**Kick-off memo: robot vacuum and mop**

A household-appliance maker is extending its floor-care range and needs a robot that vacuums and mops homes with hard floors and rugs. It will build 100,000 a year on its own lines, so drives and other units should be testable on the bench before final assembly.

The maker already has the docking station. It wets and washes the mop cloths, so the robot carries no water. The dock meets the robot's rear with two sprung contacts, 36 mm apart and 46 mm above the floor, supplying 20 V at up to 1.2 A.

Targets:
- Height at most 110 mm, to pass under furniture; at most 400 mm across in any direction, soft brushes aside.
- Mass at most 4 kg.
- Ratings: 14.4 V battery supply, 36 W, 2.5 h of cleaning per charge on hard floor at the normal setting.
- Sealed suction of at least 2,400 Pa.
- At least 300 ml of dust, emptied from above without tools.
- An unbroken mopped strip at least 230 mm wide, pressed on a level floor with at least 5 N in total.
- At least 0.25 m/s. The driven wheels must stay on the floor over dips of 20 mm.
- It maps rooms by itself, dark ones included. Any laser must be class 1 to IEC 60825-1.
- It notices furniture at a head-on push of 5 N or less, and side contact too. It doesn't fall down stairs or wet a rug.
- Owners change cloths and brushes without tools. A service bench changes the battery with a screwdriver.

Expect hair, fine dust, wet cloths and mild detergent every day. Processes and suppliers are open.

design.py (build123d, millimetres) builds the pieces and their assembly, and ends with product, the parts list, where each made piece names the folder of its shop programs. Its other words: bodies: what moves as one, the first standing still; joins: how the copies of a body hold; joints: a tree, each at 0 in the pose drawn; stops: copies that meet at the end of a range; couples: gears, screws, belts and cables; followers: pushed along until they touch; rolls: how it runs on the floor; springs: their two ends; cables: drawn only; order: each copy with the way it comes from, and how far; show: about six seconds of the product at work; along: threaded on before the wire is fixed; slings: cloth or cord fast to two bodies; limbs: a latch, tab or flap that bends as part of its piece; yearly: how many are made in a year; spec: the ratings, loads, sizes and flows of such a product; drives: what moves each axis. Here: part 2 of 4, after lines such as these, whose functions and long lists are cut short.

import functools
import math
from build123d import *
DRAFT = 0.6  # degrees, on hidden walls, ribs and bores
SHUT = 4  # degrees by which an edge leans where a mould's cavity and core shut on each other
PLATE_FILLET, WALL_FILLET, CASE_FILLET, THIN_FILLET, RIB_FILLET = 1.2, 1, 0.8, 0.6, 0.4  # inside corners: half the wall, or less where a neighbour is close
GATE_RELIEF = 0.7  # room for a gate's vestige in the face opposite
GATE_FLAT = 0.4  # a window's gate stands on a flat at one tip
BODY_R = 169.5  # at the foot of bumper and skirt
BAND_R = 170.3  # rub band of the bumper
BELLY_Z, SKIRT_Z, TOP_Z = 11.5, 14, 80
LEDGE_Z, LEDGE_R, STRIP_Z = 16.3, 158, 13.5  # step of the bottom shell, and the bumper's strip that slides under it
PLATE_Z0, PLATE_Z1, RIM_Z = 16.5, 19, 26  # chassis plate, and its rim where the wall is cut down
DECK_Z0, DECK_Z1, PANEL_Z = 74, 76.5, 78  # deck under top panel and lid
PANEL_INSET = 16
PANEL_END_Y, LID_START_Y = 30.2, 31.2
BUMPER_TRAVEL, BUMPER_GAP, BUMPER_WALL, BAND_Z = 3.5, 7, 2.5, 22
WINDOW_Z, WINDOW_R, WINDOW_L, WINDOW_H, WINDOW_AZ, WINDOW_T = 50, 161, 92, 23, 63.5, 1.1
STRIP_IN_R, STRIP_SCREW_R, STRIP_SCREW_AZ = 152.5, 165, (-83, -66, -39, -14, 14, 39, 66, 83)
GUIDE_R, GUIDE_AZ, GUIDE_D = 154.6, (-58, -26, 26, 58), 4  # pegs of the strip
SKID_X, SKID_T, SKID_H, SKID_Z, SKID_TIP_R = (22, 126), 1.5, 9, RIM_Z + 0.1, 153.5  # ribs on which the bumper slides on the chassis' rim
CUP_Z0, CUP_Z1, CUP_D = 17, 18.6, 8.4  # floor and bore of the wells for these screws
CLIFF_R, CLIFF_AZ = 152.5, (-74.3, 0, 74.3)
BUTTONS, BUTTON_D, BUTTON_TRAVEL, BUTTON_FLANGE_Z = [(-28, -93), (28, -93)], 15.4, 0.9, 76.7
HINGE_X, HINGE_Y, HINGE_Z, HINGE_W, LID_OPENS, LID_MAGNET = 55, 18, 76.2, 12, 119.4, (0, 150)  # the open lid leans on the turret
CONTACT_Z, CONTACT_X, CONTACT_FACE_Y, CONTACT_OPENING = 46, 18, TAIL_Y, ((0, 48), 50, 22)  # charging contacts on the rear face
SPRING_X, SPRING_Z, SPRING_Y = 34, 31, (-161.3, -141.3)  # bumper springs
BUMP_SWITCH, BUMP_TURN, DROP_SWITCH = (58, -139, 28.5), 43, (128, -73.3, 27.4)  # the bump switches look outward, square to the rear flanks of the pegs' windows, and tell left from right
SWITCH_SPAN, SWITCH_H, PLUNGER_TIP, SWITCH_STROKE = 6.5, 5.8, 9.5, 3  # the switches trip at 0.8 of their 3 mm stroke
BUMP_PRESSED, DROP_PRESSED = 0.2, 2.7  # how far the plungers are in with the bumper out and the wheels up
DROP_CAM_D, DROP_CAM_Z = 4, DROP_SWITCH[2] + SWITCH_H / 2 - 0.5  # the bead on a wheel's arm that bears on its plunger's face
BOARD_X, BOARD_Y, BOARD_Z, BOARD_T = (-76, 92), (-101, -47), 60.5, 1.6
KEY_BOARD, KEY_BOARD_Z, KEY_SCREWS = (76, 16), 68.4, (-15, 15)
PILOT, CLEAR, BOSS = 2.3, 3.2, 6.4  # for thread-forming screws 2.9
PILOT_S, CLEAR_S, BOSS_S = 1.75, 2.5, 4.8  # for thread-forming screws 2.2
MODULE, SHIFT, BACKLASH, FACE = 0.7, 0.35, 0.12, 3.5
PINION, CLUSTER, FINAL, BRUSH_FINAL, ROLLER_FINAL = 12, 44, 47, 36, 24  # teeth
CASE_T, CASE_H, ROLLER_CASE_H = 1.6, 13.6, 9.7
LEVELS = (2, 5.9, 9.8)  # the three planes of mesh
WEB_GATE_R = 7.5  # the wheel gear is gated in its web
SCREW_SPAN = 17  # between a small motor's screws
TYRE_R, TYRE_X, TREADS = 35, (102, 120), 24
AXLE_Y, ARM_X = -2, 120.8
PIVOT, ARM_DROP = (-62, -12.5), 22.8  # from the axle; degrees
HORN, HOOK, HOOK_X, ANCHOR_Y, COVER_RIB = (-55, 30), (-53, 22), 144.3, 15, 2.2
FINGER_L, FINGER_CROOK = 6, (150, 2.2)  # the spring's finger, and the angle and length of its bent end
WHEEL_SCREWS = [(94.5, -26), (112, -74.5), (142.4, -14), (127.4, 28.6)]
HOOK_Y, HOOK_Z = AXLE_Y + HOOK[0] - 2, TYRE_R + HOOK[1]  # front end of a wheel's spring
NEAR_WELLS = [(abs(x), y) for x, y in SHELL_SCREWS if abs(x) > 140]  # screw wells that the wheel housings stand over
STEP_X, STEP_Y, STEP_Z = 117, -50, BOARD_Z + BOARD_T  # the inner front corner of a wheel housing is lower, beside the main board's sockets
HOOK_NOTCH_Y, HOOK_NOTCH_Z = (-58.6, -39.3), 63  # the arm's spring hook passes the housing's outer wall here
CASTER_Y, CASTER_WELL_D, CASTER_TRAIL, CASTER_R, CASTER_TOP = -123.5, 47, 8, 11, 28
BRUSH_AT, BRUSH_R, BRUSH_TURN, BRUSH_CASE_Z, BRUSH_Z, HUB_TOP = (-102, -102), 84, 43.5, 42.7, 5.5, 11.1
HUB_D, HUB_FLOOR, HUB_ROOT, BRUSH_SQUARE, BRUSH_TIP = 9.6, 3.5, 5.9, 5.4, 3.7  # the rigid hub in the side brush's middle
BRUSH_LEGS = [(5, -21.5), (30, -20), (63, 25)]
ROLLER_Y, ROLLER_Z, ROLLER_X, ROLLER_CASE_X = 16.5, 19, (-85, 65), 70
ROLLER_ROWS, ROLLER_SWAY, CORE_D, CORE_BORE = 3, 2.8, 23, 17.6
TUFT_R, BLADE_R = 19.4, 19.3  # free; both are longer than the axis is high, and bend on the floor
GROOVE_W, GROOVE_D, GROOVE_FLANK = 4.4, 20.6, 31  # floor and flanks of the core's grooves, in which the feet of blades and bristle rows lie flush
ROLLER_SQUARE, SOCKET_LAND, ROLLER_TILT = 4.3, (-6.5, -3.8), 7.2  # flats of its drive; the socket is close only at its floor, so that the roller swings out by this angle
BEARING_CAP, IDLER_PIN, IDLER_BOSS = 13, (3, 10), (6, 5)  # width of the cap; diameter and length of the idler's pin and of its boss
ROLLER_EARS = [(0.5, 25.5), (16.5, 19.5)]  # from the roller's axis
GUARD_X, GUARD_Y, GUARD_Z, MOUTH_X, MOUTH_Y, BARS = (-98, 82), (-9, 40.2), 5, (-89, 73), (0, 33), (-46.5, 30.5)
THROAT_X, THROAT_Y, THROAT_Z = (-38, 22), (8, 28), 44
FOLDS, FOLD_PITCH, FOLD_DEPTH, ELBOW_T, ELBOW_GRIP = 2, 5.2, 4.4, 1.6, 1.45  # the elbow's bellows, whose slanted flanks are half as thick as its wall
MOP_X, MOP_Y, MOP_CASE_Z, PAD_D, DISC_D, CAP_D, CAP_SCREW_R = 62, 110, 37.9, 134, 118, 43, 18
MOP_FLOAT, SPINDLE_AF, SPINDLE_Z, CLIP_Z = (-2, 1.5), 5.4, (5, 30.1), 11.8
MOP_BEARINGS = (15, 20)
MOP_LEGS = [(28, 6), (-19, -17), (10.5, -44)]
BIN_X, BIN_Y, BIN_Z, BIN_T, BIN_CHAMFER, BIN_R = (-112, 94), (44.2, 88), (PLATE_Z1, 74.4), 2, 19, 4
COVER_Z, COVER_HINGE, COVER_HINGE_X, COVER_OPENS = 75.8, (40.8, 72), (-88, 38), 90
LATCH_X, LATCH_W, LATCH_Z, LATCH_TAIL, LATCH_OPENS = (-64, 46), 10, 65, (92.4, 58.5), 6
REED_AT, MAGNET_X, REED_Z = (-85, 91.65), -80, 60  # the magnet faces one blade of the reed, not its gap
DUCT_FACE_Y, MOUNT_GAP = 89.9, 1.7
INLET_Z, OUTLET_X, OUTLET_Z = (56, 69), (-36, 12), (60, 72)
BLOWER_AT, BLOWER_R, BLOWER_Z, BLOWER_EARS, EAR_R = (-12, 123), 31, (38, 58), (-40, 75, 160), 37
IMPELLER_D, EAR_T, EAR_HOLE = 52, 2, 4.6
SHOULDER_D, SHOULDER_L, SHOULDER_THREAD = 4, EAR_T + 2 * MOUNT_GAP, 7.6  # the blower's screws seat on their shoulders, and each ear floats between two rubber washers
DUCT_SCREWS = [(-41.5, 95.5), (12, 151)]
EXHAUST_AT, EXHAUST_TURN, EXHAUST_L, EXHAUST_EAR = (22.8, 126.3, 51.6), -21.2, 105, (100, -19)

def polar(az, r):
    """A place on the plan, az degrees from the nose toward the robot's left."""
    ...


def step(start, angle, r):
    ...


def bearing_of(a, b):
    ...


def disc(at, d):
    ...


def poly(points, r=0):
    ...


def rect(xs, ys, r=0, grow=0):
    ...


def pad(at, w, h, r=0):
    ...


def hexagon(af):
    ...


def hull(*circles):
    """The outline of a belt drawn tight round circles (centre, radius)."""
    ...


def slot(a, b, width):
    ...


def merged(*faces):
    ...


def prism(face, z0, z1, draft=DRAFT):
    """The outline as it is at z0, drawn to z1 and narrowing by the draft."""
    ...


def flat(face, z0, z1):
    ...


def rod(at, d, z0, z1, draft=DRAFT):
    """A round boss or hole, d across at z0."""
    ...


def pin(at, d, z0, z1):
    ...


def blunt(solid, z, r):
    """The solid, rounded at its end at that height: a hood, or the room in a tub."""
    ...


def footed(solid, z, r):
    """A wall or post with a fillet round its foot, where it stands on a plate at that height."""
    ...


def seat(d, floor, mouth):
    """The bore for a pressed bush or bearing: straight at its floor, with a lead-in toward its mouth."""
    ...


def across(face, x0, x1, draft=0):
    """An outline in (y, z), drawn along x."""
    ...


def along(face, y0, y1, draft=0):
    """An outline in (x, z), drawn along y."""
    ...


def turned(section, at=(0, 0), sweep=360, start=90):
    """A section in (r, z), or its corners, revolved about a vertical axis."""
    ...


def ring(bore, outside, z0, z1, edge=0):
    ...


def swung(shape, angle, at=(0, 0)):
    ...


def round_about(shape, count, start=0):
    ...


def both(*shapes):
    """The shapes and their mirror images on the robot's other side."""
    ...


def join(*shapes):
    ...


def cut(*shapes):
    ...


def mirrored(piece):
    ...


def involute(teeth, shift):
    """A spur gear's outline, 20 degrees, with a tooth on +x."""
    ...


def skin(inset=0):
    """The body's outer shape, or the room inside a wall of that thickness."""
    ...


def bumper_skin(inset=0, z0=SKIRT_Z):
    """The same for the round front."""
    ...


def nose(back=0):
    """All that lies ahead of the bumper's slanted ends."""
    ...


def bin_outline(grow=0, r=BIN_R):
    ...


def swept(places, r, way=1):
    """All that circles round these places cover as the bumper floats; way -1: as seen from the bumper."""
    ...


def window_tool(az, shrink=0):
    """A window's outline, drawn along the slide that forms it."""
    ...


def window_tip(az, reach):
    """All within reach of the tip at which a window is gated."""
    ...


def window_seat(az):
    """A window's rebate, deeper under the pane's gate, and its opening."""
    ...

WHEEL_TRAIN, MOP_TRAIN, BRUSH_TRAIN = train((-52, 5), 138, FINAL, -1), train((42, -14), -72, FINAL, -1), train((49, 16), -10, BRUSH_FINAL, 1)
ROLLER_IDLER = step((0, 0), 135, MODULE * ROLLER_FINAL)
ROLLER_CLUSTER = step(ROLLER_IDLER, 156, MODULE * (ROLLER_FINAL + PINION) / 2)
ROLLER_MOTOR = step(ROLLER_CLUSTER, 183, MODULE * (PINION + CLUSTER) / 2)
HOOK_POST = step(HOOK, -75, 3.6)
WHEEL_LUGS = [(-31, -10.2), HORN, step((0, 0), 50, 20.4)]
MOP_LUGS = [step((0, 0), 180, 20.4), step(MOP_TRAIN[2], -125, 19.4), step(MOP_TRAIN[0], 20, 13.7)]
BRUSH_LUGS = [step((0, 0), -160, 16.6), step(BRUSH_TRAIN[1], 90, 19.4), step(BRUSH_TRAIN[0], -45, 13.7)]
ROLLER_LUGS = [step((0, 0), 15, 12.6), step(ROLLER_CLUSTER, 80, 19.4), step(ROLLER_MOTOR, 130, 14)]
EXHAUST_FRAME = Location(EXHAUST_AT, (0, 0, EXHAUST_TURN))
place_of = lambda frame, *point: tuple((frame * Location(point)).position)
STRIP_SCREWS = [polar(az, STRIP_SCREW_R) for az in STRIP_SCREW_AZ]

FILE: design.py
def make_hinge_arm():
    """A goose neck about its pin, drawn along z; +x points to the robot's rear and +y up."""
    inner, under, spoke = LID_START_Y - HINGE_Y, PANEL_Z - HINGE_Z, -LID_OPENS - 4
    heel = step((0, 0), spoke - 90, 1.5)
    with BuildPart() as arm:
        with BuildSketch(mode=Mode.PRIVATE) as neck:
            Circle(inner + 3.6)
            Circle(inner, mode=Mode.SUBTRACT)
            add(poly([heel, (20, 0), (20, -22), step(heel, spoke, 24)]), mode=Mode.INTERSECT)
            add([slot((0, 0), step((0, 0), spoke, inner + 1.6), 3), rect((inner - 0.1, inner + 9), (-1.6, under))])
        join(*[prism(neck.sketch.faces()[0], 0, s * HINGE_W / 2) for s in (-1, 1)])
        Cylinder(1.4, HINGE_W + 7)
    return arm.part


def make_button():
    with BuildPart() as button:
        join(pin((0, 0), BUTTON_D, PANEL_Z, TOP_Z), pin((0, 0), BUTTON_D + 3.4, BUTTON_FLANGE_Z, PANEL_Z))
        fillet(button.faces().sort_by(Axis.Z)[-1].edges(), 0.6)
        cut(ring(3.4, BUTTON_D - 3, DECK_Z1, TOP_Z - 1.6), ring(9.4, 10.6, TOP_Z - 0.3, TOP_Z))
        join(rod((0, 0), 3.4, BUTTON_FLANGE_Z, KEY_BOARD_Z + BOARD_T + 5))
    return button.part


def skid(x):
    """A rib that reaches from the bumper's wall over the chassis' rim, with a lead-in under its tip."""
    root, tip = (-math.sqrt(r * r - x * x) for r in (BODY_R - BUMPER_WALL, SKID_TIP_R))
    side = poly([(root, SKID_Z), (tip - 1.4, SKID_Z), (tip, SKID_Z + 1), (tip, SKID_Z + 3), (root + 2, SKID_Z + SKID_H), (root, SKID_Z + SKID_H)])
    return along(pad((x, SKID_Z + SKID_H / 2), SKID_T, SKID_H), root, tip, DRAFT) & across(side, x - SKID_T, x + SKID_T)


def make_bumper():
    ahead, (sx, sy, sz) = flat(nose(), 0, 90), BUMP_SWITCH
    with BuildPart() as bumper:
        join((bumper_skin() - bumper_skin(BUMPER_WALL)) & ahead)
        cut(pin((0, 0), 2 * (BODY_R - PANEL_INSET + BUMPER_TRAVEL + 0.5), 70, 90))
        join(turned([(168, SKIRT_Z), (BAND_R, SKIRT_Z), (BAND_R - 0.1, BAND_Z - 0.8), (BAND_R - 0.9, BAND_Z), (168, BAND_Z)], sweep=170, start=185))
        # rebates and openings of the windows
        for az in (-WINDOW_AZ, 0, WINDOW_AZ):
            cut(*window_seat(az))
        # bosses for the strip, seats of the springs, fingers for the switches and skids
        join(*[swung(prism(hull(((0, -STRIP_SCREW_R), 2.2), ((0, -STRIP_SCREW_R - 1.6), 2.2)), BAND_Z, SKIRT_Z), az) for az in STRIP_SCREW_AZ])
        cut(*[rod(p, PILOT_S, SKIRT_Z, BAND_Z - 1.2) for p in STRIP_SCREWS])
        pegs = [along(disc((SPRING_X, SPRING_Z), 6.8), -166, SPRING_Y[0], 1), along(disc((SPRING_X, SPRING_Z), 3.8), SPRING_Y[0], SPRING_Y[0] + 4.5, 4)]
        face = polar(BUMP_TURN, PLUNGER_TIP - BUMP_PRESSED)
        finger = along(pad((sx + face[0], sz + SWITCH_H / 2), 9, 2.8), -158, sy, 1) & swung(flat(rect((-20, 20), (-40, BUMP_PRESSED - PLUNGER_TIP)), 0, 90), BUMP_TURN, (sx, sy))
        join(*both(*[s & bumper_skin(1) for s in (*pegs, finger, *map(skid, SKID_X))]))
    return bumper.part


def window(az):
    with BuildPart() as pane:
        join((bumper_skin() - bumper_skin(WINDOW_T)) & window_tool(az))
        cut(window_tip(az, GATE_FLAT))
    return pane.part


def make_front_window():
    return window(0)


def make_left_window():
    return window(WINDOW_AZ)


def make_right_window():
    return mirrored(window(WINDOW_AZ))


def make_bumper_strip():
    with BuildPart() as strip:
        join(turned([(STRIP_IN_R, BELLY_Z), (BAND_R - 1.2, BELLY_Z), (BAND_R, BELLY_Z + 1.2), (BAND_R, SKIRT_Z), (LEDGE_R + 4.2, SKIRT_Z), (LEDGE_R + 3.9, STRIP_Z), (STRIP_IN_R, STRIP_Z)]) & flat(nose(), 0, 20))
        notches = [swept([place_of(Rot(0, 0, az), x, -CLIFF_R + y, 0)[:2] for x in (-11.7, 11.7) for y in (-2.8, 13)], 2.8, -1) for az in CLIFF_AZ]
        cut(*[flat(f, 0, 20) for f in notches], flat(swept([BRUSH_AT], 17, -1), 0, 20))
        cut(*[pin(p, CLEAR_S, 0, 20) for p in STRIP_SCREWS], *[pin(p, 4.8, BELLY_Z, BELLY_Z + 1) for p in STRIP_SCREWS])
        join(*[pin(polar(az, GUIDE_R), GUIDE_D, STRIP_Z, LEDGE_Z) for az in GUIDE_AZ])
    return strip.part


def make_contact_panel():
    """A pane in the tail that stays inside the body's outline; a spigot locates it in the shell."""
    centre, w, h = CONTACT_OPENING
    with BuildPart() as panel:
        join(along(pad(centre, w + 14, h + 8, 6), 168, CONTACT_FACE_Y, 3))
        fillet(panel.faces().sort_by(Axis.Y)[-1].edges(), 0.5)
        cut(skin())
        join(along(pad(centre, w - 0.3, h - 0.3, 3.9), CONTACT_FACE_Y - 1, CONTACT_FACE_Y - 3.8, 1))
        cut(along(pad(centre, w - 3.5, h - 3.5, 2.4), CONTACT_FACE_Y - 1.8, 168, -1), *both(*[along(pad((CONTACT_X, CONTACT_Z + dz), 6.2, 1.1), 172, 190) for dz in (-6, 6)]))
    return panel.part


CONTACT_T, CONTACT_W, CONTACT_SPAN, CONTACT_LEG, CONTACT_TAB, CONTACT_BEND = 0.5, 10, 12.5, 6, 6, 0.5


def make_charging_contact():
    """A strip bent to a U; its face lies on z = 0 and its legs stand along +z."""
    half, outer = CONTACT_SPAN / 2, CONTACT_BEND + CONTACT_T
    with BuildPart() as contact:
        section = rect((-half, half), (0, 20), outer) - rect((-half + CONTACT_T, half - CONTACT_T), (CONTACT_T, 30), CONTACT_BEND)
        join(across(section.faces()[0], -CONTACT_TAB / 2, CONTACT_TAB / 2) & flat(pad((0, 0), 20, 20), 0, CONTACT_LEG), flat(pad((0, 0), CONTACT_W, CONTACT_SPAN - 2 * outer - 1), 0, CONTACT_T))
        cut(pin((0, 0), 1.5, 0, 1))
    return contact.part


# ================================================================ air path
def throat_beads():
    """Beads along the throat's long sides, over which the elbow's collar snaps."""
    return [across(poly([(y + s * u, THROAT_Z - down) for u, down in ((1, 0.4), (1.6, 0.4), (2.3, 1.4), (2.3, 1.9), (1, 1.9))]), THROAT_X[0] + 4, THROAT_X[1] - 4) for y, s in zip(THROAT_Y, (-1, 1))]

def elbow_room(grow=0):
    """The passage from the roller housing's throat, over which it is stretched, up through the bellows and back to the bin."""
    (y0, y1), (z0, z1), out = THROAT_Y, INLET_Z, ELBOW_GRIP + grow
    levels = [(THROAT_Z - 3, 0), *[(THROAT_Z + k * FOLD_PITCH / 2, FOLD_DEPTH * (k % 2)) for k in range(2 * FOLDS + 1)], (z1 + grow, 0)]
    upright = Solid.make_loft([rect(THROAT_X, THROAT_Y, 0.6 + grow + fold, out + fold).moved(Location((0, 0, z))).outer_wire() for z, fold in levels], ruled=True)
    heel = rect((y0 - out - 1, y0 - out + 12 + grow), (z1 - 12, z1 + grow + 1)) - disc((y0 - out + 12 + grow, z1 - 12), 2 * (12 + grow))
    leg = along(rect(THROAT_X, (z0 + ELBOW_GRIP, z1 - ELBOW_GRIP), 0, out), y1 - 3, BIN_Y[0] - 0.5 if grow else BIN_Y[0] + 2)
    return (upright + leg) - across(heel.faces()[0], -60, 60)


def make_duct_elbow():
    """Its two flanges straddle the wall of the bin's well; the deck holds the front one down, and the bin seals on the other."""
    xs, low = (THROAT_X[0] - 6.5, THROAT_X[1] + 6.5), INLET_Z[0] - 4.6
    with BuildPart() as elbow:
        join(elbow_room(ELBOW_T), along(rect(xs, (low, DECK_Z0), 2), BIN_Y[0] - 4.4, BIN_Y[0] - 2.85), along(rect(xs, (low, INLET_Z[1] + 4.2), 3), BIN_Y[0] - 1, BIN_Y[0] + 0.5))
        cut(elbow_room(), *throat_beads())
    return elbow.part


FILTER_X, FILTER_Y, FILTER_Z = (-54, 30), (73, 83), (29.9, 73.9)


def bin_wall(z):
    """How far the inside of the bin's wall stands in from its outline at that height."""
    return BIN_T + (BIN_Z[1] - z) * math.tan(math.radians(0.52))


def hinge_bore(x, d, half=7):
    return across(disc(COVER_HINGE, d), x - half, x + half)


def lug_blank(x):
    """What a hinge lug of the bin and its shelf are shaped from."""
    return prism(rect((x - 1.8, x + 1.8), (COVER_HINGE[0] - 5.5, 60)), BIN_Z[1], 60, SHUT)


def filter_rail(x, side):
    """A guide of the filter as it is at the bin's floor, blended into the rear wall."""
    wall, back, y = BIN_Y[1] - bin_wall(BIN_Z[0] + BIN_T), BIN_Y[1] - 1.1, FILTER_Y[0]
    rail = poly([(x + side * u, v) for u, v in [(-2, back), (-2, wall), (0, wall), (0, y), (-2.5, y), (-2.5, y - 1.9), (1.9, y - 1.9), (1.9, wall), (3.9, wall), (3.9, back)]])
    return rail.fillet_2d(THIN_FILLET, rail.vertices().sort_by_distance((x + side, wall))[:2])


def make_dust_bin():
    (z0, z1), (x0, x1), (hy, hz) = BIN_Z, FILTER_X, COVER_HINGE
    with BuildPart() as dust_bin:
        join(prism(bin_outline(), z1, z0, 0.52))
        chamfer(dust_bin.faces().sort_by(Axis.Z)[0].edges(), 1.2)  # leads it past the seals
        cut(blunt(prism(bin_outline(-BIN_T), z1, z0 + BIN_T, 0.52), z0 + BIN_T, WALL_FILLET))
        rest = prism(rect((x0 - 0.5, x1 + 0.5), (FILTER_Y[0] + 3, FILTER_Y[0] + 4.4)), z0 + BIN_T, FILTER_Z[0])
        join(*[prism(filter_rail(x, s), z0 + BIN_T, z1 - 2, 0.52) for x, s in ((x0, -1), (x1, 1))], footed(rest, z0 + BIN_T, THIN_FILLET))
        # hinge lugs with a shelf that stops the open cover, ledges for its latches, and the magnet's cradle
        lug = merged(hull((COVER_HINGE, 2.4), ((BIN_Y[0] - 1.6, hz), 2.4)), rect((hy, BIN_Y[0] + 1.2), (hz - 3, z1)), rect((hy - 6, BIN_Y[0] + 1.2), (hz - 4, hz - 2.4)), rect((hy - 2.4, hy), (hz - 3, hz)))
        join(*[across(lug, x - 3, x + 3) & lug_blank(x) for x in COVER_HINGE_X],
             *[prism(rect((x - LATCH_W / 2, x + LATCH_W / 2), (BIN_Y[1] - 1, BIN_Y[1] + 1.1)), z1, LATCH_Z) for x in LATCH_X],
             *[prism(rect((MAGNET_X + dx - 0.55, MAGNET_X + dx + 0.55), (BIN_Y[1] - 4, BIN_Y[1] - 1.1)), REED_Z + dz, z0 + BIN_T, -0.52) for dx, dz in ((-3.65, 2), (0, -3), (3.65, 2))])
        cut(along(rect(THROAT_X, INLET_Z, 2, -0.5), 40, 48), along(rect(OUTLET_X, OUTLET_Z, 1.5, -2), FILTER_Y[1], 92), *[hinge_bore(x, 2.2) for x in COVER_HINGE_X])
    return dust_bin.part


def make_bin_cover():
    """Hinged in front; at the rear two latches, which the fingers pull outward by their tails, hold it down on its gasket."""
    low, top, (hy, hz), (tail_y, tail_z), y = COVER_Z, COVER_Z + BIN_T, COVER_HINGE, LATCH_TAIL, BIN_Y[1] + 1.25
    cheek = merged(disc(COVER_HINGE, 4.8), rect((hy - 2.4, hy + 2.4), (hz, low)))
    latch = poly([(y, low + 1), (y, LATCH_Z - 0.05), (y - 1, LATCH_Z - 0.05), (y - 1, LATCH_Z - 0.6), (y, LATCH_Z - 3), (tail_y - 1.3, tail_z), (tail_y, tail_z + 0.6), (y + 1.4, LATCH_Z - 2.6), (y + 1.4, low + 1)])
    with BuildPart() as cover:
        skirt = footed(prism(bin_outline(-3.5, 5.5), low, low - 4, 0.52), low, RIB_FILLET) - blunt(prism(bin_outline(-4.9, 5.8), low, low - 4, -DRAFT), low, THIN_FILLET)
        join(flat(bin_outline(), low, top), skirt)
        cut(prism(rect((FILTER_X[0] - 3, FILTER_X[1] + 3), (FILTER_Y[0] - 3, 90)), low, low - 5, -1))
        for x in COVER_HINGE_X:
            join(flat(rect((x - 6, x + 6), (hy - 2.4, BIN_Y[0] + 1)), low, top), *[across(cheek, x - 7, x + 7) & prism(pad((x + dx, hy), 3.6, 20), low, 60) for dx in (-3.8, 3.8)])
            cut(hinge_bore(x, 1.98))
        for x, s in zip(LATCH_X, (-1, 1)):
            join(flat(rect((x - LATCH_W / 2, x + LATCH_W / 2), (BIN_Y[1] - 1, y + 1.4)), low, top), across(latch, x - s * LATCH_W / 2, x + s * LATCH_W / 2, 0.52) & prism(pad((x, y), LATCH_W, 20), low, 50))
        for dx in (-17, 17):  # finger and thumb pinch the bridge between these wells
            join(footed(blunt(prism(pad((sum(BIN_X) / 2 + dx, 61.5), 24.4, 20.4, 6.5), low, low - 8, 1), low - 8, CASE_FILLET + 1.7), low, CASE_FILLET))
            cut(blunt(prism(pad((sum(BIN_X) / 2 + dx, 61.5), 21, 17, 4.8), top, low - 6.3, 1), low - 6.3, CASE_FILLET))
    return cover.part


BIN_MIDDLE, COVER_GASKET = (sum(BIN_X) / 2, sum(BIN_Y) / 2), (3.2, 2)
BIN_FLAP, FLAP_R, FLAP_ROOT = (THROAT_X[1] - THROAT_X[0] + 5, INLET_Z[1] - INLET_Z[0] + 7, 0.6), 1.5, 3.5


def make_cover_gasket():
    """Lies on the bin's rim, squeezed from 2 to 1.4."""
    with BuildPart() as gasket:
        extrude((bin_outline() - bin_outline(-COVER_GASKET[0])).moved(Location((-BIN_MIDDLE[0], -BIN_MIDDLE[1], 0))), COVER_GASKET[1])
    return gasket.part


def make_bin_flap():
    """Hangs over the inlet from its bonded upper edge; the air lifts it, and it keeps the dirt in."""
    with BuildPart() as flap:
        with BuildSketch():
            RectangleRounded(*BIN_FLAP[:2], FLAP_R)
        extrude(amount=BIN_FLAP[2])
    return flap.part


def make_filter():
    with BuildPart() as cassette:
        join(along(rect(FILTER_X, FILTER_Z), *FILTER_Y))
        cut(*[along(rect((x, x + 2.6), (FILTER_Z[0] + 2, FILTER_Z[1] - 2)), 70, 90) for x in [FILTER_X[0] + 2.7 + 4 * k for k in range(20)]])
    return cassette.part


def suction_outline(inset=0):
    r = max(inset + 1.2, 2.5)
    return hull(((OUTLET_X[0] + r, DUCT_FACE_Y + r), r - inset), ((OUTLET_X[1] - r, DUCT_FACE_Y + r), r - inset), (BLOWER_AT, 20 - inset))


def make_suction_duct():
    z0, z1 = OUTLET_Z
    with BuildPart() as duct:
        join(prism(suction_outline(), z0, z1), *[flat(slot(p, step(p, bearing_of(p, (BLOWER_AT[0], BLOWER_AT[1] - 12)), 22), 8), z0, z0 + 1.6) - flat(suction_outline(1), 0, 90) for p in DUCT_SCREWS])
        cut(blunt(prism(suction_outline(1.8), z1, z0 + 1.6), z0 + 1.6, THIN_FILLET), pin(BLOWER_AT, 28, 0, 90), along(rect(OUTLET_X, OUTLET_Z, 1.5, -2), 85, DUCT_FACE_Y + 3.1), *[pin(p, CLEAR, 0, 90) for p in DUCT_SCREWS])
    return duct.part


def make_duct_cover():
    with BuildPart() as cover:
        join(flat(suction_outline(0.1), OUTLET_Z[1], OUTLET_Z[1] + 1.6), flat(suction_outline(1.95) - suction_outline(3.15), OUTLET_Z[1] - 1.4, OUTLET_Z[1]))
    return cover.part


# Soft pieces: outside and hole (width, height, corner), or bore, outside and thickness
OUTLET_GASKET = [(OUTLET_X[1] - OUTLET_X[0] - less, OUTLET_Z[1] - OUTLET_Z[0] + 1 - less, r) for less, r in ((0, 1.5), (6.2, 1))]
FILTER_GASKET = [(FILTER_X[1] - FILTER_X[0] - less, FILTER_Z[1] - FILTER_Z[0] - less, 2) for less in (0.4, 9.6)]
OUTLET_GASKET_T, FILTER_GASKET_T = 3, 4
BLOWER_GASKET, BLOWER_MOUNT, FELT_WASHER, EXHAUST_FOAM_D, BATTERY_PAD = (29, 38, 3), (SHOULDER_D, 9.4, 2), (8.2, 15, 2), 27, (100, 24, 3)


def frame_gasket(outlines, thickness):
    """Its sheet lies on z = 0."""
    with BuildPart() as gasket:
        with BuildSketch():
            RectangleRounded(*outlines[0])
            RectangleRounded(*outlines[1], mode=Mode.SUBTRACT)
        extrude(amount=thickness)
    return gasket.part


def make_outlet_gasket():
    return frame_gasket(OUTLET_GASKET, OUTLET_GASKET_T)


def make_filter_gasket():
    return frame_gasket(FILTER_GASKET, FILTER_GASKET_T)


def washer(bore, outside, thickness):
    with BuildPart() as piece:
        with BuildSketch():
            Circle(outside / 2)
            Circle(bore / 2, mode=Mode.SUBTRACT)
        extrude(amount=thickness)
    return piece.part


def make_blower_gasket():
    return washer(*BLOWER_GASKET)


def make_blower_mount():
    return washer(*BLOWER_MOUNT)


def make_exhaust_foam():
    with BuildPart() as foam:
        Cylinder(EXHAUST_FOAM_D / 2, 10, align=(Align.CENTER, Align.CENTER, Align.MIN))
    return foam.part


def make_battery_pad():
    with BuildPart() as foam:
        with BuildSketch():
            RectangleRounded(*BATTERY_PAD)
        extrude(amount=2)
    return foam.part


def exhaust_bore(grow=0, past=0):
    return across(disc((0, 0), 21.3 + 2 * grow), 0, EXHAUST_L + past, -0.95)


def make_exhaust_duct():
    with BuildPart() as duct:
        join(exhaust_bore(1.5), flat(slot(EXHAUST_EAR, (EXHAUST_EAR[0], 0), 9), -1, 1))
        cut(exhaust_bore(), pin(EXHAUST_EAR, CLEAR, -2, 2))
    return duct.part


def make_blower():
    """Volute and motor of the bought blower, about the impeller's axis."""
    (z0, z1), outlet = BLOWER_Z, Location((-BLOWER_AT[0], -BLOWER_AT[1], 0)) * EXHAUST_FRAME
    with BuildPart() as blower:
        join(pin((0, 0), 2 * BLOWER_R, z0, z1))
        fillet(blower.edges().filter_by(GeomType.CIRCLE), 2)
        join(pin((0, 0), 30, 24, z0), across(disc((0, 0), 21), -12, 7).moved(outlet), *[flat(slot(step((0, 0), a, 26), step((0, 0), a, EAR_R), 7.4), z0, z0 + EAR_T) for a in BLOWER_EARS])
        cut(pin((0, 0), 2 * BLOWER_R - 3, z0 + 1.5, z1 - 1.5), pin((0, 0), 28, z1 - 2, z1), across(disc((0, 0), 18.4), -10.5, 8).moved(outlet), pin((0, 0), 3.1, 28, z0 + 2),
            *[pin(step((0, 0), a, EAR_R), EAR_HOLE, z0, z0 + EAR_T) for a in BLOWER_EARS])
    return blower.part


def make_impeller():
    z = BLOWER_Z[0] + 2.2
    with BuildPart() as impeller:
        join(pin((0, 0), 3, 28, z + 5), pin((0, 0), IMPELLER_D, z, z + 1.2), ring(27, IMPELLER_D, z + 13, z + 14.2), *round_about(flat(slot((13.5, 0), (21, 14), 1), z + 1.2, z + 13), 9))
    return impeller.part


# ================================================================ gears and their cases
def pinion(shaft):
    with BuildPart() as gear:
        extrude(involute(PINION, SHIFT), FACE + 0.4)
        cut(pin((0, 0), shaft - 0.04, 0, 5))
    return gear.part


def make_pinion():
    return pinion(2)


def make_roller_pinion():
    return pinion(2.3)


def make_cluster_gear():
    with BuildPart() as gear:
        join(flat(involute(CLUSTER, -SHIFT), 0, FACE), flat(involute(PINION, SHIFT), FACE, 2 * FACE + 0.4))
        cut(ring(9.6, 24.4, 0, 0.8), ring(11, 24.4, FACE - 0.8, FACE), pin((0, 0), 2.2, 0, 8))
    return gear.part


def final_gear(teeth, hub):
    """An output wheel in the last plane of mesh, with a thinned web."""
    z, rim = LEVELS[2], MODULE * teeth - 6.4
    return flat(involute(teeth, -SHIFT), z, z + FACE).cut(ring(hub, rim, z, z + 0.8), ring(hub, rim, z + FACE - 0.8, z + FACE))


def make_wheel_gear():
    with BuildPart() as gear:
        join(final_gear(FINAL, 12), rod((0, 0), 8.6, LEVELS[2], CASE_T + 0.2))
        cut(flat(hexagon(7), LEVELS[2] + 1, CASE_H), rod((0, 0), 5.2, CASE_T, LEVELS[2] + 1))
    return gear.part


def make_mop_gear():
    foot, floor, shoulder = (MOP_CASE_Z - z for z in (SKIRT_Z, 22.5, MOP_BEARINGS[1] + 4))
    with BuildPart() as gear:
        join(final_gear(FINAL, 13.6), pin((0, 0), 13.6, LEVELS[2] + FACE, shoulder), rod((0, 0), 12.08, shoulder, foot, 0.52))  # tight in the upper bearing 6701, sliding in the lower
        cut(rod((0, 0), 9, foot, floor), prism(hexagon(SPINDLE_AF + 0.2), floor, LEVELS[2], -0.52))
    return gear.part


def make_brush_gear():
    """Its square has a narrow tip, a ramp and a neck for the fingers of the brush's hub."""
    shoulder, tip, half = BRUSH_CASE_Z - HUB_TOP, BRUSH_CASE_Z - BRUSH_TIP, BRUSH_SQUARE / 2
    side = [(half - less, BRUSH_CASE_Z - z) for less, z in ((0.53, BRUSH_TIP), (0.5, HUB_ROOT + 0.2), (0, 7.3), (0, 9.35), (0.4, 9.75), (0.4, HUB_TOP))]
    square = along(poly([*side, *[(-x, z) for x, z in side[::-1]]]), -4, 4) & prism(pad((0, 0), 8, BRUSH_SQUARE), shoulder, tip)
    with BuildPart() as gear:
        join(final_gear(BRUSH_FINAL, 11), rod((0, 0), 9.6, LEVELS[2] + FACE, BRUSH_CASE_Z - 25.1), rod((0, 0), 7.85, BRUSH_CASE_Z - 25.1, shoulder, 0.52), square)
        cut(rod((0, 0), 4.6, LEVELS[2], shoulder - 1.6), rod((0, 0), 2.2, shoulder - 1.6, tip - 1.4))
    return gear.part


def make_idler_gear():
    with BuildPart() as gear:
        join(flat(involute(ROLLER_FINAL, -SHIFT), 0, FACE))
        cut(pin((0, 0), IDLER_PIN[0] + 0.2, 0, FACE), ring(7, 11.2, 0, 1.6))
    return gear.part


def make_roller_gear():
    top = LEVELS[0] + FACE
    with BuildPart() as gear:
        join(flat(involute(ROLLER_FINAL, SHIFT), LEVELS[0], top), rod((0, 0), 5.85, LEVELS[0], -5, 0.52), prism(pad((0, 0), ROLLER_SQUARE, ROLLER_SQUARE, 0.4), -5, SOCKET_LAND[0] - 4.5))
        cut(rod((0, 0), 2.6, top, -3.6))
    return gear.part


def case_outline(axes, final, inset=0):
    motor, first, second, output = ((p, r - inset) for p, r in zip(axes, (12.6, 18.3, 18.3, MODULE * final / 2 + 2.9)))
    return merged(hull(motor, first), hull(first, second), hull(second, output))


def arm_outline(inset=0):
    motor, first, second, output = ((p, r - inset) for p, r in zip(WHEEL_TRAIN, (12.6, 18.3, 18.3, MODULE * FINAL / 2 + 2.9)))
    return merged(hull(motor, first, second, output), hull((PIVOT, 4 - inset), (motor[0], 9 - inset)), hull((HORN, 2.5 - inset), (step(motor[0], 50, 8), 11 - inset)))


def motor_screws(motor, first, span=SCREW_SPAN):
    return [step(motor, bearing_of(motor, first) + a, span / 2) for a in (-90, 90)]


def gear_case(outline, axes, lugs):
    """The tub that carries the motor, with the seats of both clusters' pins."""
    motor, first, second, _ = axes
    join(prism(outline(0), CASE_H, 0, 1), *[rod(p, BOSS_S, CASE_H, 0, 1) for p in lugs if not outline(CASE_T).is_inside((*p, 0))], pin(first, 5, -1.4, 0), pin(second, 5, -1.4, 0))
    cut(blunt(prism(outline(CASE_T), CASE_H, CASE_T, 1), CASE_T, THIN_FILLET))
    join(pin(first, 5, CASE_T, LEVELS[0] - 0.15), rod(second, 5, CASE_T, LEVELS[1] - 0.15), *[rod(p, BOSS_S - 0.4, CASE_T, CASE_H) for p in lugs if outline(CASE_T).is_inside((*p, 0))])
    cut(pin(first, 1.98, -0.4, 6), pin(second, 1.98, -0.4, 6), pin(motor, 6.3, -1, 3), *[pin(p, 2.2, -1, 3) for p in motor_screws(motor, first)], *[rod(p, PILOT_S, CASE_H, CASE_T) for p in lugs])


def gear_cover(outline, axes, lugs):
    _, first, second, _ = axes
    top = CASE_H + CASE_T
    join(flat(outline, CASE_H, top), *[pin(p, BOSS_S, CASE_H, top) for p in lugs], pin(first, 5, top, top + 1.4), pin(second, 5, top, top + 1.4),
         rod(first, 5, CASE_H, LEVELS[2] - 0.25), pin(second, 5, CASE_H - 0.15, CASE_H))
    cut(pin(first, 2.05, 9, top + 0.45), pin(second, 2.05, 9, top + 0.45), *[pin(p, CLEAR_S, CASE_H, top) for p in lugs])


def cover_legs(legs, axes, foot):
    """Feet beside the case that stand on the chassis and take its screws."""
    for leg in legs:
        join(prism(slot(leg, step(leg, bearing_of(leg, min(axes, key=lambda p: math.dist(p, leg))), 12), BOSS + 0.6), CASE_H, CASE_H + CASE_T, 3), rod(leg, BOSS, CASE_H + CASE_T, foot, 1))
        if foot - 9 < CASE_H:
            join(rod(leg, BOSS - 0.6, CASE_H, foot - 9.5, 1))
        cut(rod(leg, PILOT + 0.05, foot, foot - 8.2))


def make_left_arm_case():
    cam_r = DROP_CAM_D / 2 - (ARM_X + CASE_H - DROP_SWITCH[0]) * math.tan(math.radians(DRAFT))
    cam_y = DROP_SWITCH[1] + PLUNGER_TIP - DROP_PRESSED + cam_r
    with BuildPart() as case:
        join(rod((cam_y - AXLE_Y, DROP_CAM_Z - TYRE_R), DROP_CAM_D, CASE_H, 0))  # bead for the wheel-drop switch
        gear_case(arm_outline, WHEEL_TRAIN, WHEEL_LUGS)
        join(footed(rod((0, 0), 12.6, 0, -10), 0, CASE_FILLET), rod(PIVOT, 7.2, 0, -10.8), rod(PIVOT, 6.9, CASE_T, 17.4, 0.8))
        cut(seat(9, -5, -10), rod((0, 0), 6.4, CASE_T - 5, -5, -10), seat(9, CASE_T - 5, CASE_T), rod(PIVOT, 3.15, 3, -11, -0.52), rod(PIVOT, 3.15, 3, 18, -0.52))
    return case.part


def make_left_arm_cover():
    top, reach, root = CASE_H + CASE_T, HOOK_X - ARM_X, HOOK_POST
    heel, knee = step(root, -75, 4), step(root, 105, FINGER_L)
    tip = step(knee, *FINGER_CROOK)
    finger = merged(slot(root, knee, 2.4), slot(knee, tip, 2.4))  # its bent end keeps the spring's eye on when the wheel hangs
    with BuildPart() as cover:
        join(prism(slot(root, heel, 4.8), top, reach + 1.2), flat(finger, reach - 1.2, reach + 1.2))
        # ribs lead the pull from the oval post to the cover's edges and screws
        ribs = [slot(root, step(root, 105, 8), 3), slot(knee, tip, 3), *[slot(step(p, 180, 4.4), step(p, 0, length), 1.8) for p, length in ((root, 30), (heel, 34))], slot(heel, step(heel, -35, 28), 1.8)]
        join(*[prism(f, top, top + COVER_RIB) for f in ribs])
        gear_cover(arm_outline(), WHEEL_TRAIN, WHEEL_LUGS)
        cut(prism(slot(root, heel, 1.6), CASE_H, reach - 1.6))
        cut(pin(PIVOT, 9, CASE_H, top), flat(slot((-12, -4), (6, -8), 3), top - 0.3, top))
        cut(ring(2 * WEB_GATE_R - 2.4, 2 * WEB_GATE_R + 2.4, CASE_H, CASE_H + GATE_RELIEF / 2))  # track of the wheel gear's gate
    return cover.part


def make_right_arm_case():
    return mirrored(make_left_arm_case())


def make_right_arm_cover():
    return mirrored(make_left_arm_cover())


def make_left_mop_case():
    with BuildPart() as case:
        gear_case(functools.partial(case_outline, MOP_TRAIN, FINAL), MOP_TRAIN, MOP_LUGS)
        join(*[rod(step((0, 0), bearing_of((0, 0), MOP_TRAIN[2]) + a, 5.7), 2.6, CASE_T, LEVELS[2] - 0.2) for a in (100, 180, 260)])  # take the pad's thrust off the output wheel
    return case.part


def make_left_mop_cover():
    low, high = (MOP_CASE_Z - z for z in MOP_BEARINGS)
    with BuildPart() as cover:
        gear_cover(case_outline(MOP_TRAIN, FINAL), MOP_TRAIN, MOP_LUGS)
        cover_legs(MOP_LEGS, MOP_TRAIN, MOP_CASE_Z - PLATE_Z1)
        join(footed(rod((0, 0), 22, CASE_H + CASE_T, low), CASE_H + CASE_T, CASE_FILLET))
        cut(seat(18, high, CASE_H), rod((0, 0), 16, high, low - 4, -10), seat(18, low - 4, low))  # seat of two bearings 6701
    return cover.part


def make_right_mop_case():
    return mirrored(make_left_mop_case())


def make_right_mop_cover():
    return mirrored(make_left_mop_cover())


def make_brush_case():
    with BuildPart() as case:
        gear_case(functools.partial(case_outline, BRUSH_TRAIN, BRUSH_FINAL), BRUSH_TRAIN, BRUSH_LUGS)
    return case.part


def make_brush_cover():
    top = BRUSH_CASE_Z - 25
    with BuildPart() as cover:
        gear_cover(case_outline(BRUSH_TRAIN, BRUSH_FINAL), BRUSH_TRAIN, BRUSH_LUGS)
        cover_legs(BRUSH_LEGS, BRUSH_TRAIN, BRUSH_CASE_Z - PLATE_Z1)
        join(footed(rod((0, 0), 15.8, CASE_H + CASE_T, BRUSH_CASE_Z - HUB_TOP - 2), CASE_H + CASE_T, CASE_FILLET))
        cut(rod((0, 0), 11.96, top + 5.2, CASE_H, -2), seat(12, top + 8, top + 5), rod((0, 0), 9, top + 8, 40, -1))
    return cover.part


def roller_case_outline(inset=0):
    return hull((ROLLER_MOTOR, 12.9 - inset), (ROLLER_CLUSTER, 18.3 - inset), ((0, 0), 11.5 - inset))


IDLER_FOOT = LEVELS[0] + FACE + 0.3 - IDLER_PIN[1]  # the cluster passes over the idler, so its pin stands deep in a boss instead of reaching the cover


def make_roller_case():
    with BuildPart() as case:
        join(prism(roller_case_outline(), ROLLER_CASE_H, 0, 1), *[rod(p, BOSS_S, ROLLER_CASE_H, 0, 1) for p in ROLLER_LUGS])
        join(flat(hull(*[(p, 3.4) for p in ROLLER_EARS], ((0, 4), 6)), 0, CASE_T), rod((0, 0), 13, 0, -4.4), pin(ROLLER_CLUSTER, 5, -1.4, 0), rod(ROLLER_IDLER, IDLER_BOSS[0], 0, -IDLER_BOSS[1]))
        cut(blunt(prism(roller_case_outline(CASE_T), ROLLER_CASE_H, CASE_T, 1), CASE_T, THIN_FILLET))
        join(*[pin(p, d, CASE_T, LEVELS[0] - 0.15) for p, d in ((ROLLER_CLUSTER, 5), (ROLLER_IDLER, IDLER_BOSS[0]))])
        cut(seat(10, -4.4, CASE_T), pin(ROLLER_MOTOR, 10.1, -1, 3), *[s for p in motor_screws(ROLLER_MOTOR, ROLLER_CLUSTER, 16) for s in (pin(p, 2.8, -1, 3), pin(p, 5.3, CASE_T - 0.2, CASE_T))], *[pin(p, CLEAR_S, -1, 3) for p in ROLLER_EARS],
            pin(ROLLER_CLUSTER, 1.98, -0.4, 3), pin(ROLLER_IDLER, IDLER_PIN[0] - 0.03, IDLER_FOOT, 3), *[rod(p, PILOT_S, ROLLER_CASE_H, CASE_T) for p in ROLLER_LUGS])
    return case.part


def make_roller_cover():
    top = ROLLER_CASE_H + CASE_T
    with BuildPart() as cover:
        join(flat(roller_case_outline(), ROLLER_CASE_H, top), *[pin(p, BOSS_S, ROLLER_CASE_H, top) for p in ROLLER_LUGS], pin(ROLLER_CLUSTER, 5, ROLLER_CASE_H - 0.15, top + 1.4),
             *[rod(p, d, ROLLER_CASE_H, LEVELS[0] + FACE + 0.2, 1) for p, d in (((0, 0), 7), (step(ROLLER_IDLER, -10, 6), 2.6))])
        cut(pin(ROLLER_CLUSTER, 2.05, 9, top + 0.35), pin(ROLLER_MOTOR, 3, 9, 15), pin(ROLLER_MOTOR, 7, ROLLER_CASE_H, ROLLER_CASE_H + GATE_RELIEF),
            rod((0, 0), 4, LEVELS[0] + FACE + 0.2, ROLLER_CASE_H, 1), *[pin(p, CLEAR_S, 9, 15) for p in ROLLER_LUGS])
    return cover.part


# ================================================================ wheels and caster
AXLE_PROFILE = [(0, -18.3), (1.95, -18.3), (2.25, -18), (2.25, -10.6), (2.48, -10.2), (2.48, 10.8), (4.05, 10.8), (4.05, 13.2), (0, 13.2)]
SPINDLE_PROFILE = [(0, SPINDLE_Z[0]), (2.6, SPINDLE_Z[0]), (3.12, SPINDLE_Z[0] + 0.5), (3.12, SPINDLE_Z[1]), (4, SPINDLE_Z[1]), (4, SPINDLE_Z[1] + 1.6), (0, SPINDLE_Z[1] + 1.6)]
STEM_PROFILE = [(0, 23), (3.2, 23), (3.2, 24.2), (2, 24.2), (2, 42.4), (1.6, 42.9), (0, 42.9)]
STEM_GROOVE, STEM_GROOVE_D = (CASTER_TOP + 12.1, CASTER_TOP + 13.4), 3.2  # for the O-ring that snaps out above the socket


def make_wheel_axle():
    with BuildPart() as axle:
        join(turned(AXLE_PROFILE))
        add(flat(hexagon(7), -20, 20), mode=Mode.INTERSECT)
    return axle.part


def make_wheel():
    """In the frame of its arm: the dish is open toward the gear case."""
    z0, z1 = TYRE_X[0] - ARM_X + 0.5, TYRE_X[1] - ARM_X
    with BuildPart() as wheel:
        join(rod((0, 0), 62, z1, z0))
        cut(blunt(rod((0, 0), 58, z1, z0 + 1.8), z0 + 1.8, WALL_FILLET))
        join(footed(rod((0, 0), 9.4, z0 + 1.8, -10.2), z0 + 1.8, WALL_FILLET), *round_about(prism(rect((4, 29.6), (-0.7, 0.7)), z0 + 1.8, -11), 6))
        cut(pin((0, 0), 4.44, z0, -10), ring(12, 13.2, z0, z0 + 0.4))
    return wheel.part


def make_tyre():
    z0, z1 = TYRE_X[0] - ARM_X + 0.5, TYRE_X[1] - ARM_X
    mid, half = (z0 + z1) / 2, (z1 - z0) / 2
    chevron = poly([(-1.8, mid), (0.4, mid - 3.6), (5.6, mid - 3.6), (3.4, mid), (5.6, mid + 3.6), (0.4, mid + 3.6)])
    blocks = [poly([(-4.4, mid + s * 4.6), (2.4, mid + s * 4.6), (2.4, mid + s * half), (-4.4, mid + s * half)]) for s in (-1, 1)]
    band = pin((0, 0), 2 * TYRE_R, z0, z1)
    with BuildPart() as tyre:
        join(pin((0, 0), 2 * TYRE_R - 2.6, z0, z1), *[lug for f in (chevron, *blocks) for lug in round_about(across(f, TYRE_R - 3, TYRE_R + 1) & band, TREADS)])
        cut(rod((0, 0), 62, z1, z0))
    return tyre.part


def housing_shape(inset=0):
    """The hood over the left wheel, or the room in it."""
    outline = poly([(98.5 + inset, -70.8 + inset), (140.6 - inset, -70.8 + inset), (140.6 - inset, 25.8 - inset), (124.6 - inset, 25.8 - inset), (124.6 - inset, 41 - inset), (98.5 + inset, 41 - inset)], 3 - inset / 2)
    side = rect((-120, 41.4 - inset), (-40, 73.4 - inset))
    side = side.fillet_2d(36 - inset, [max(side.vertices(), key=lambda v: v.X + v.Y)])
    return prism(outline, PLATE_Z1, 75, 0.52) & across(side, 90, 150)


def housing_step(wall=0):
    """What the hood gives up at its inner front corner, or the room in it behind that wall."""
    return blunt(prism(rect((90, STEP_X), (-80, STEP_Y), 2 + wall, wall), STEP_Z - wall, 80, -1), STEP_Z - wall, CASE_FILLET + wall)


def housing_room():
    room = (housing_shape(1.7) - housing_step(1.7)).solid()
    eaves = [e for e in room.edges() if e.bounding_box().min.Z > PLATE_Z1 + 1 and abs(e.tangent_at(0.5).X) < 0.1]
    return room.fillet(CASE_FILLET, eaves)


def housing_doorway():
    """For the wheel-drop switch."""
    return prism(rect((DROP_SWITCH[0] - 7.2, DROP_SWITCH[0] + 7.2), (-70.8, -68.5)), DROP_SWITCH[2] + SWITCH_H + 2.4, PLATE_Z1, -SHUT)


def housing_notches():
    """For the arm's motor, and for its spring hook."""
    return prism(rect((60, 104), (-68.3, -33.6)), PLATE_Z1, STEP_Z - 1.7), prism(rect((136, 170), HOOK_NOTCH_Y), PLATE_Z1, HOOK_NOTCH_Z)


def make_left_wheel_housing():
    py, pz = AXLE_Y + PIVOT[0], TYRE_R + PIVOT[1]
    with BuildPart() as housing:
        join(housing_shape() - housing_room())
        cut(housing_step(), housing_doorway())
        # the arm's upper stop
        join(prism(rect((90, 150), (-38, -35.8)), 72, TYRE_R + WHEEL_TRAIN[1][1] + 18.3) & housing_shape(0.8))
        cut(*housing_notches())
        # inner eye of the pivot, anchor of the spring, bosses
        join(prism(rect((106, 109.6), (-69.8, py + 3.6)), pz + 3.6, PLATE_Z1), prism(rect((105.5, 110.1), (-70, -67.4)), STEP_Z - 1, pz + 3))
        join(prism(rect((139.5, 147), (ANCHOR_Y - 2.2, ANCHOR_Y + 2.2)), PLATE_Z1, HOOK_Z - 0.6), rod((HOOK_X, ANCHOR_Y), 3, HOOK_Z - 0.6, HOOK_Z + 5.5))
        join(*[rod(p, BOSS + 0.6, PLATE_Z1, 29) - housing_shape(1.7) for p in WHEEL_SCREWS], prism(rect((96, 99.5), (-27, -25)), PLATE_Z1, 29), prism(rect((109.5, 114.5), (-73, -70)), PLATE_Z1, 29))
        cut(*[rod(p, PILOT + 0.05, PLATE_Z1, 27.5) for p in WHEEL_SCREWS], across(disc((py, pz), 2.98), 104, 145), *[pin(p, 15.4, PLATE_Z1, CUP_Z1 + 2) for p in NEAR_WELLS])
    return housing.part


def make_right_wheel_housing():
    return mirrored(make_left_wheel_housing())


def fork_mouth():
    """The roller's pocket opens through the fork's rear."""
    return prism(rect((-10.2, 10.2), (CASTER_TRAIL + 10, CASTER_WELL_D / 2)), 24.2, 12, -SHUT)

def make_caster_fork():
    """About the stem; the roller trails toward +y."""
    top, d = CASTER_TOP, CASTER_WELL_D - 3
    with BuildPart() as fork:
        join(turned([(0, 12.5), (d / 2 - 4, 12.5), (d / 2, 16), (d / 2 - 0.2, top - 0.6), (0, top - 0.6)]), prism(hull(((-10.5, CASTER_TRAIL), 6.5), ((10.5, CASTER_TRAIL), 6.5)), 14.6, 7.6, 6) & rod((0, 0), d - 5, 14.6, 7, 6))
        pocket = rect((-10.3, 10.3), (CASTER_TRAIL - CASTER_R - 0.8, 30), 2)
        hoods = prism(rect((-12.1, 12.1), (CASTER_TRAIL - CASTER_R - 2.6, 30), 3), 14, 26), prism(pad((0, -2), 10.8, 14.4, 5.2), 14, 26)
        cut(turned([(5, top), (5, 25), (5.1, 14.3), (d / 2 - 4.7, 14.3), (d / 2 - 1.9, 16.8), (d / 2 - 1.8, top)]).cut(*hoods))
        cut(blunt(prism(pocket, 7, 24.2), 24.2, CASE_FILLET), fork_mouth(), prism(pad((0, -2), 7.4, 11, 3.5), 7, 24.2), *[flat(slot((x, -17), (x, -9), 0.9), 12, 12.9) for x in (-8, 8)])
        join(pin((0, 0), 9, 24.2, top - 0.05))
        cut(pin((0, 0), 3.94, 20, 30), across(disc((CASTER_TRAIL, CASTER_R), 1.98), -25, 25))
    return fork.part


def make_caster_roller():
    """A barrel about z, cored from both ends."""
    with BuildPart() as roller:
        with BuildSketch(Plane.XZ):
            with BuildLine():
                ThreePointArc((CASTER_R - 2.6, -9.8), (CASTER_R, 0), (CASTER_R - 2.6, 9.8))
                Polyline((CASTER_R - 2.6, 9.8), (6.9, 9.8), (6.8, 1), (2.9, 1), (2.8, 9.8), (1.2, 9.8), (1.1, 0), (1.2, -9.8), (2.8, -9.8), (2.9, -1), (6.8, -1), (6.9, -9.8), (CASTER_R - 2.6, -9.8))
            make_face()
        revolve(axis=Axis.Z)
    return roller.part


def make_caster_stem():
    with BuildPart() as stem:
        join(turned(STEM_PROFILE))
        cut(ring(STEM_GROOVE_D, 6, *STEM_GROOVE))
    return stem.part


# ================================================================ side brush and mops
BUNDLE_D, BUNDLE_ROOT, ARM_END = 2.6, 24, 35


def hub_body():
    """The outside of the rigid hub, with the lugs that key it in the rubber."""
    return pin((0, 0), HUB_D, 2, HUB_ROOT).fuse(*round_about(flat(rect((4, 7.4), (-1.2, 1.2)), 3.2, 4.4), 6))


def hub_barb(side):
    half = BRUSH_SQUARE / 2
    return [(side * (half + more), z) for more, z in ((0.5, HUB_ROOT), (0.5, 8.9), (-0.35, 9.75), (-0.35, 9.95), (0.3, HUB_TOP), (1.4, HUB_TOP), (1.45, HUB_ROOT))]


def make_brush_hub():
    """A socket and two cheeks take the torque; two fingers click into the shaft's neck, and let go when the brush is pulled."""
    half = BRUSH_SQUARE / 2
    with BuildPart() as hub:
        join(hub_body(), rod((0, 0), HUB_D - 0.2, HUB_ROOT, HUB_TOP) & prism(pad((0, 0), 4.4, 12), HUB_ROOT, HUB_TOP), *[along(poly(hub_barb(s)), -2, 2) & prism(pad((0, 0), 12, 4), HUB_ROOT, HUB_TOP) for s in (1, -1)])
        cut(prism(pad((0, 0), 2 * half - 0.95, 2 * half - 0.05), HUB_FLOOR, HUB_TOP, -DRAFT), pin((0, 0), 2.4, HUB_FLOOR - GATE_RELIEF / 2, HUB_FLOOR), ring(7, 7.8, 1, 2.2))
    return hub.part


def make_side_brush():
    """Dome and three arms; one arm points to -y."""
    arm = poly([(-0.4, -9), (4.6, -9), (3, -21), (2.9, -ARM_END), (-2.9, -ARM_END), (-2.4, -20)])
    with BuildPart() as brush:
        join(turned([(0, 2), (6, 2), (11, 3), (14, BRUSH_Z), (13.8, HUB_TOP), (0, HUB_TOP)]), *round_about(prism(arm, BRUSH_Z, BRUSH_Z + 2.3, 5), 3), *round_about(prism(arm, BRUSH_Z, BRUSH_Z - 2.3, 5), 3))
        cut(turned([(0, 12), (0, 5.3), (10.6, 5.3), (11.8, 6.4), (12, 12)]), hub_body(), ring(HUB_D - 1, 11, 1, 2.4))
        cut(*round_about(along(disc((0, BRUSH_Z), BUNDLE_D), -BUNDLE_ROOT, -ARM_END - 1), 3))
    return brush.part


def make_bristle_bundle():
    with BuildPart() as bundle:
        join(along(disc((0, BRUSH_Z), BUNDLE_D), -BUNDLE_ROOT, -ARM_END - 4))
        for x, z in ((-4, 0.8), (-2, 1.8), (0, 0.8), (2, 1.8), (4, 0.8)):
            start, end = Vector(x / 6, -ARM_END - 2, BRUSH_Z + (z - 1.3) / 2), Vector(x, -BRUSH_R, z)
            join(Solid.make_cone(0.55, 0.8, (end - start).length, Plane(start, z_dir=end - start)))
    return bundle.part


def make_felt_washer():
    return washer(*FELT_WASHER)


def make_mop_spindle():
    with BuildPart() as spindle:
        join(turned(SPINDLE_PROFILE))
        cut(pin((0, 0), 9, 0, SPINDLE_Z[1]) - flat(hexagon(SPINDLE_AF), 0, SPINDLE_Z[1]), ring(5, 9, CLIP_Z, CLIP_Z + 0.75))
    return spindle.part


PAD_BACKING, HOOK_TAPE = (CAP_D + 1, DISC_D + 2, 1.2), (CAP_D + 3, DISC_D - 2, 0.8)  # bore, outside and thickness
MOP_SCREWS = [step((0, 0), 120 * k, CAP_SCREW_R) for k in range(3)]


def make_mop_disc():
    with BuildPart() as mop_disc:
        join(turned([(0, 6), (DISC_D / 2, 6), (DISC_D / 2 - 0.1, 9.4), (DISC_D / 2 - 1.9, 9.4), (DISC_D / 2 - 2, 8.4), (0, 8.4)]), *round_about(flat(rect((4.5, DISC_D / 2 - 1), (-0.7, 0.7)), 8.4, 9.4), 6, 30))
        join(rod((0, 0), 9.6, 8.4, CLIP_Z), pin((0, 0), 10.8, 3, 6), *[s for p in MOP_SCREWS for s in (pin(p, BOSS_S, 4.6, 6), pin(p, BOSS_S, 8.4, 9.8))])
        cut(prism(hexagon(SPINDLE_AF + 0.15), SPINDLE_Z[0], CLIP_Z, -0.52), pin((0, 0), 8.1, 3, SPINDLE_Z[0]), *[rod(p, PILOT_S, 4.6, 11) for p in MOP_SCREWS])
    return mop_disc.part


def make_mop_cap():
    with BuildPart() as cap:
        join(turned([(0, 1.4), (CAP_D / 2 - 0.8, 1.4), (CAP_D / 2, 2.2), (CAP_D / 2, 4), (CAP_D / 2 - 1.6, 4), (CAP_D / 2 - 1.6, 3), (0, 3)]), *[pin(p, 6.8, 3, 4) for p in MOP_SCREWS], *[pin(p, 5, 4, 4.6) for p in MOP_SCREWS])
        cut(ring(13.6, 15.2, 1, 1.7), *round_about(flat(rect((7, CAP_SCREW_R), (-0.7, 0.7)), 1, 1.7), 3), *[s for p in MOP_SCREWS for s in (pin(p, 4.6, 1, 3), pin(p, CLEAR_S, 1, 5))])
    return cap.part


def make_pad_backing():
    """Loop cloth; the pad peels off the disc round its cap."""
    return washer(*PAD_BACKING)


def make_hook_tape():
    return washer(*HOOK_TAPE)


def make_chenille():
    """The pile of a pad: rings of strands that lie in a swirl. The outer fringe passes between that of the other pad."""
    strand = lambda r, lean, length, z0, z1: flat(slot((r, 0), step((r, 0), lean, length), 3), z0, z1)
    with BuildPart() as pile:
        join(ring(CAP_D + 1, 2 * MOP_X - 11, 2, 4), *round_about(strand(55, 0, PAD_D / 2 - 56.5, 1.2, 3.8), 48))
        for k, (r, count) in enumerate(((24, 24), (30.5, 30), (37, 36), (43.5, 42), (50, 48))):
            join(*round_about(strand(r, 48 - 3 * k, 5.4, 0, 2.2), count, 7 * k))
    return pile.part


# ================================================================ roller and its housing
ROLLER_L, ROLLER_MID = ROLLER_X[1] - ROLLER_X[0], sum(ROLLER_X) / 2


def vee(width, half):
    """Blades and bristles run in a shallow V that leads dirt to the middle."""
    end = ROLLER_SWAY * (4 * half / ROLLER_L - 1)
    return poly([(-ROLLER_SWAY - width / 2, 0), (end - width / 2, -half), (end + width / 2, -half), (-ROLLER_SWAY + width / 2, 0), (end + width / 2, half), (end - width / 2, half)])


def strip_foot(outside=CORE_D, less=0.1):
    """What lies in a groove of the core, toward +x, between the flanges of the roller's ends."""
    half = ROLLER_L / 2 - 2 * less
    below = 1.7  # drawn from under the floor, which curves away
    return across(vee(GROOVE_W - less - 2 * below * math.tan(math.radians(GROOVE_FLANK)), half), GROOVE_D / 2 - below, 13, -GROOVE_FLANK) & ring(GROOVE_D, outside, -half, half)


def at_bar(x, half):
    return any(abs(x + ROLLER_MID - bar) < half for bar in BARS)


def roller_bore(side):
    return blunt(rod((0, 0), CORE_BORE, side * ROLLER_L / 2, side * 0.8, 0.52), side * 0.8, CASE_FILLET)


def make_roller_core():
    """The roller's pieces lie about z, with its middle at z = 0 and its driven end toward +z."""
    with BuildPart() as core:
        Cylinder(CORE_D / 2, ROLLER_L)
        cut(roller_bore(1), roller_bore(-1), *round_about(strip_foot(CORE_D + 2, 0), 2 * ROLLER_ROWS))
    return core.part


def make_roller_blade():
    """It stands toward +x, and is notched down to its foot for the guard's bars."""
    half = ROLLER_L / 2 - 1
    with BuildPart() as blade:
        join(across(vee(1.9, half), 10, BLADE_R + 1, 2) & ring(CORE_D - 0.4, 2 * BLADE_R, -half, half))
        cut(*[across(pad((0, bar - ROLLER_MID), 30, 6), 9, 22, -2) for bar in BARS])
        join(strip_foot())
    return blade.part


def make_bristle_row():
    """Tufts on a carrier strip; there are none at the guard's bars."""
    places, root = [z for k in range(-18, 19) if not at_bar(z := 4 * k, 4.4)], CORE_D / 2 - 0.5
    lean = lambda z: math.degrees(math.asin(ROLLER_SWAY * (4 * abs(z) / ROLLER_L - 1) / root))
    with BuildPart() as row:
        join(strip_foot(), *[swung(Solid.make_cone(1.3, 1.9, TUFT_R - root, Plane((root, 0, z), z_dir=(1, 0, 0))), lean(z)) for z in places])
    return row.part


def roller_plug():
    """An end of the roller: z = 0 is the end of the core, and the plug enters toward -z."""
    join(rod((0, 0), CORE_BORE - 0.1, 0, -8, 0.52), pin((0, 0), CORE_D + 2, 0, 1.5))
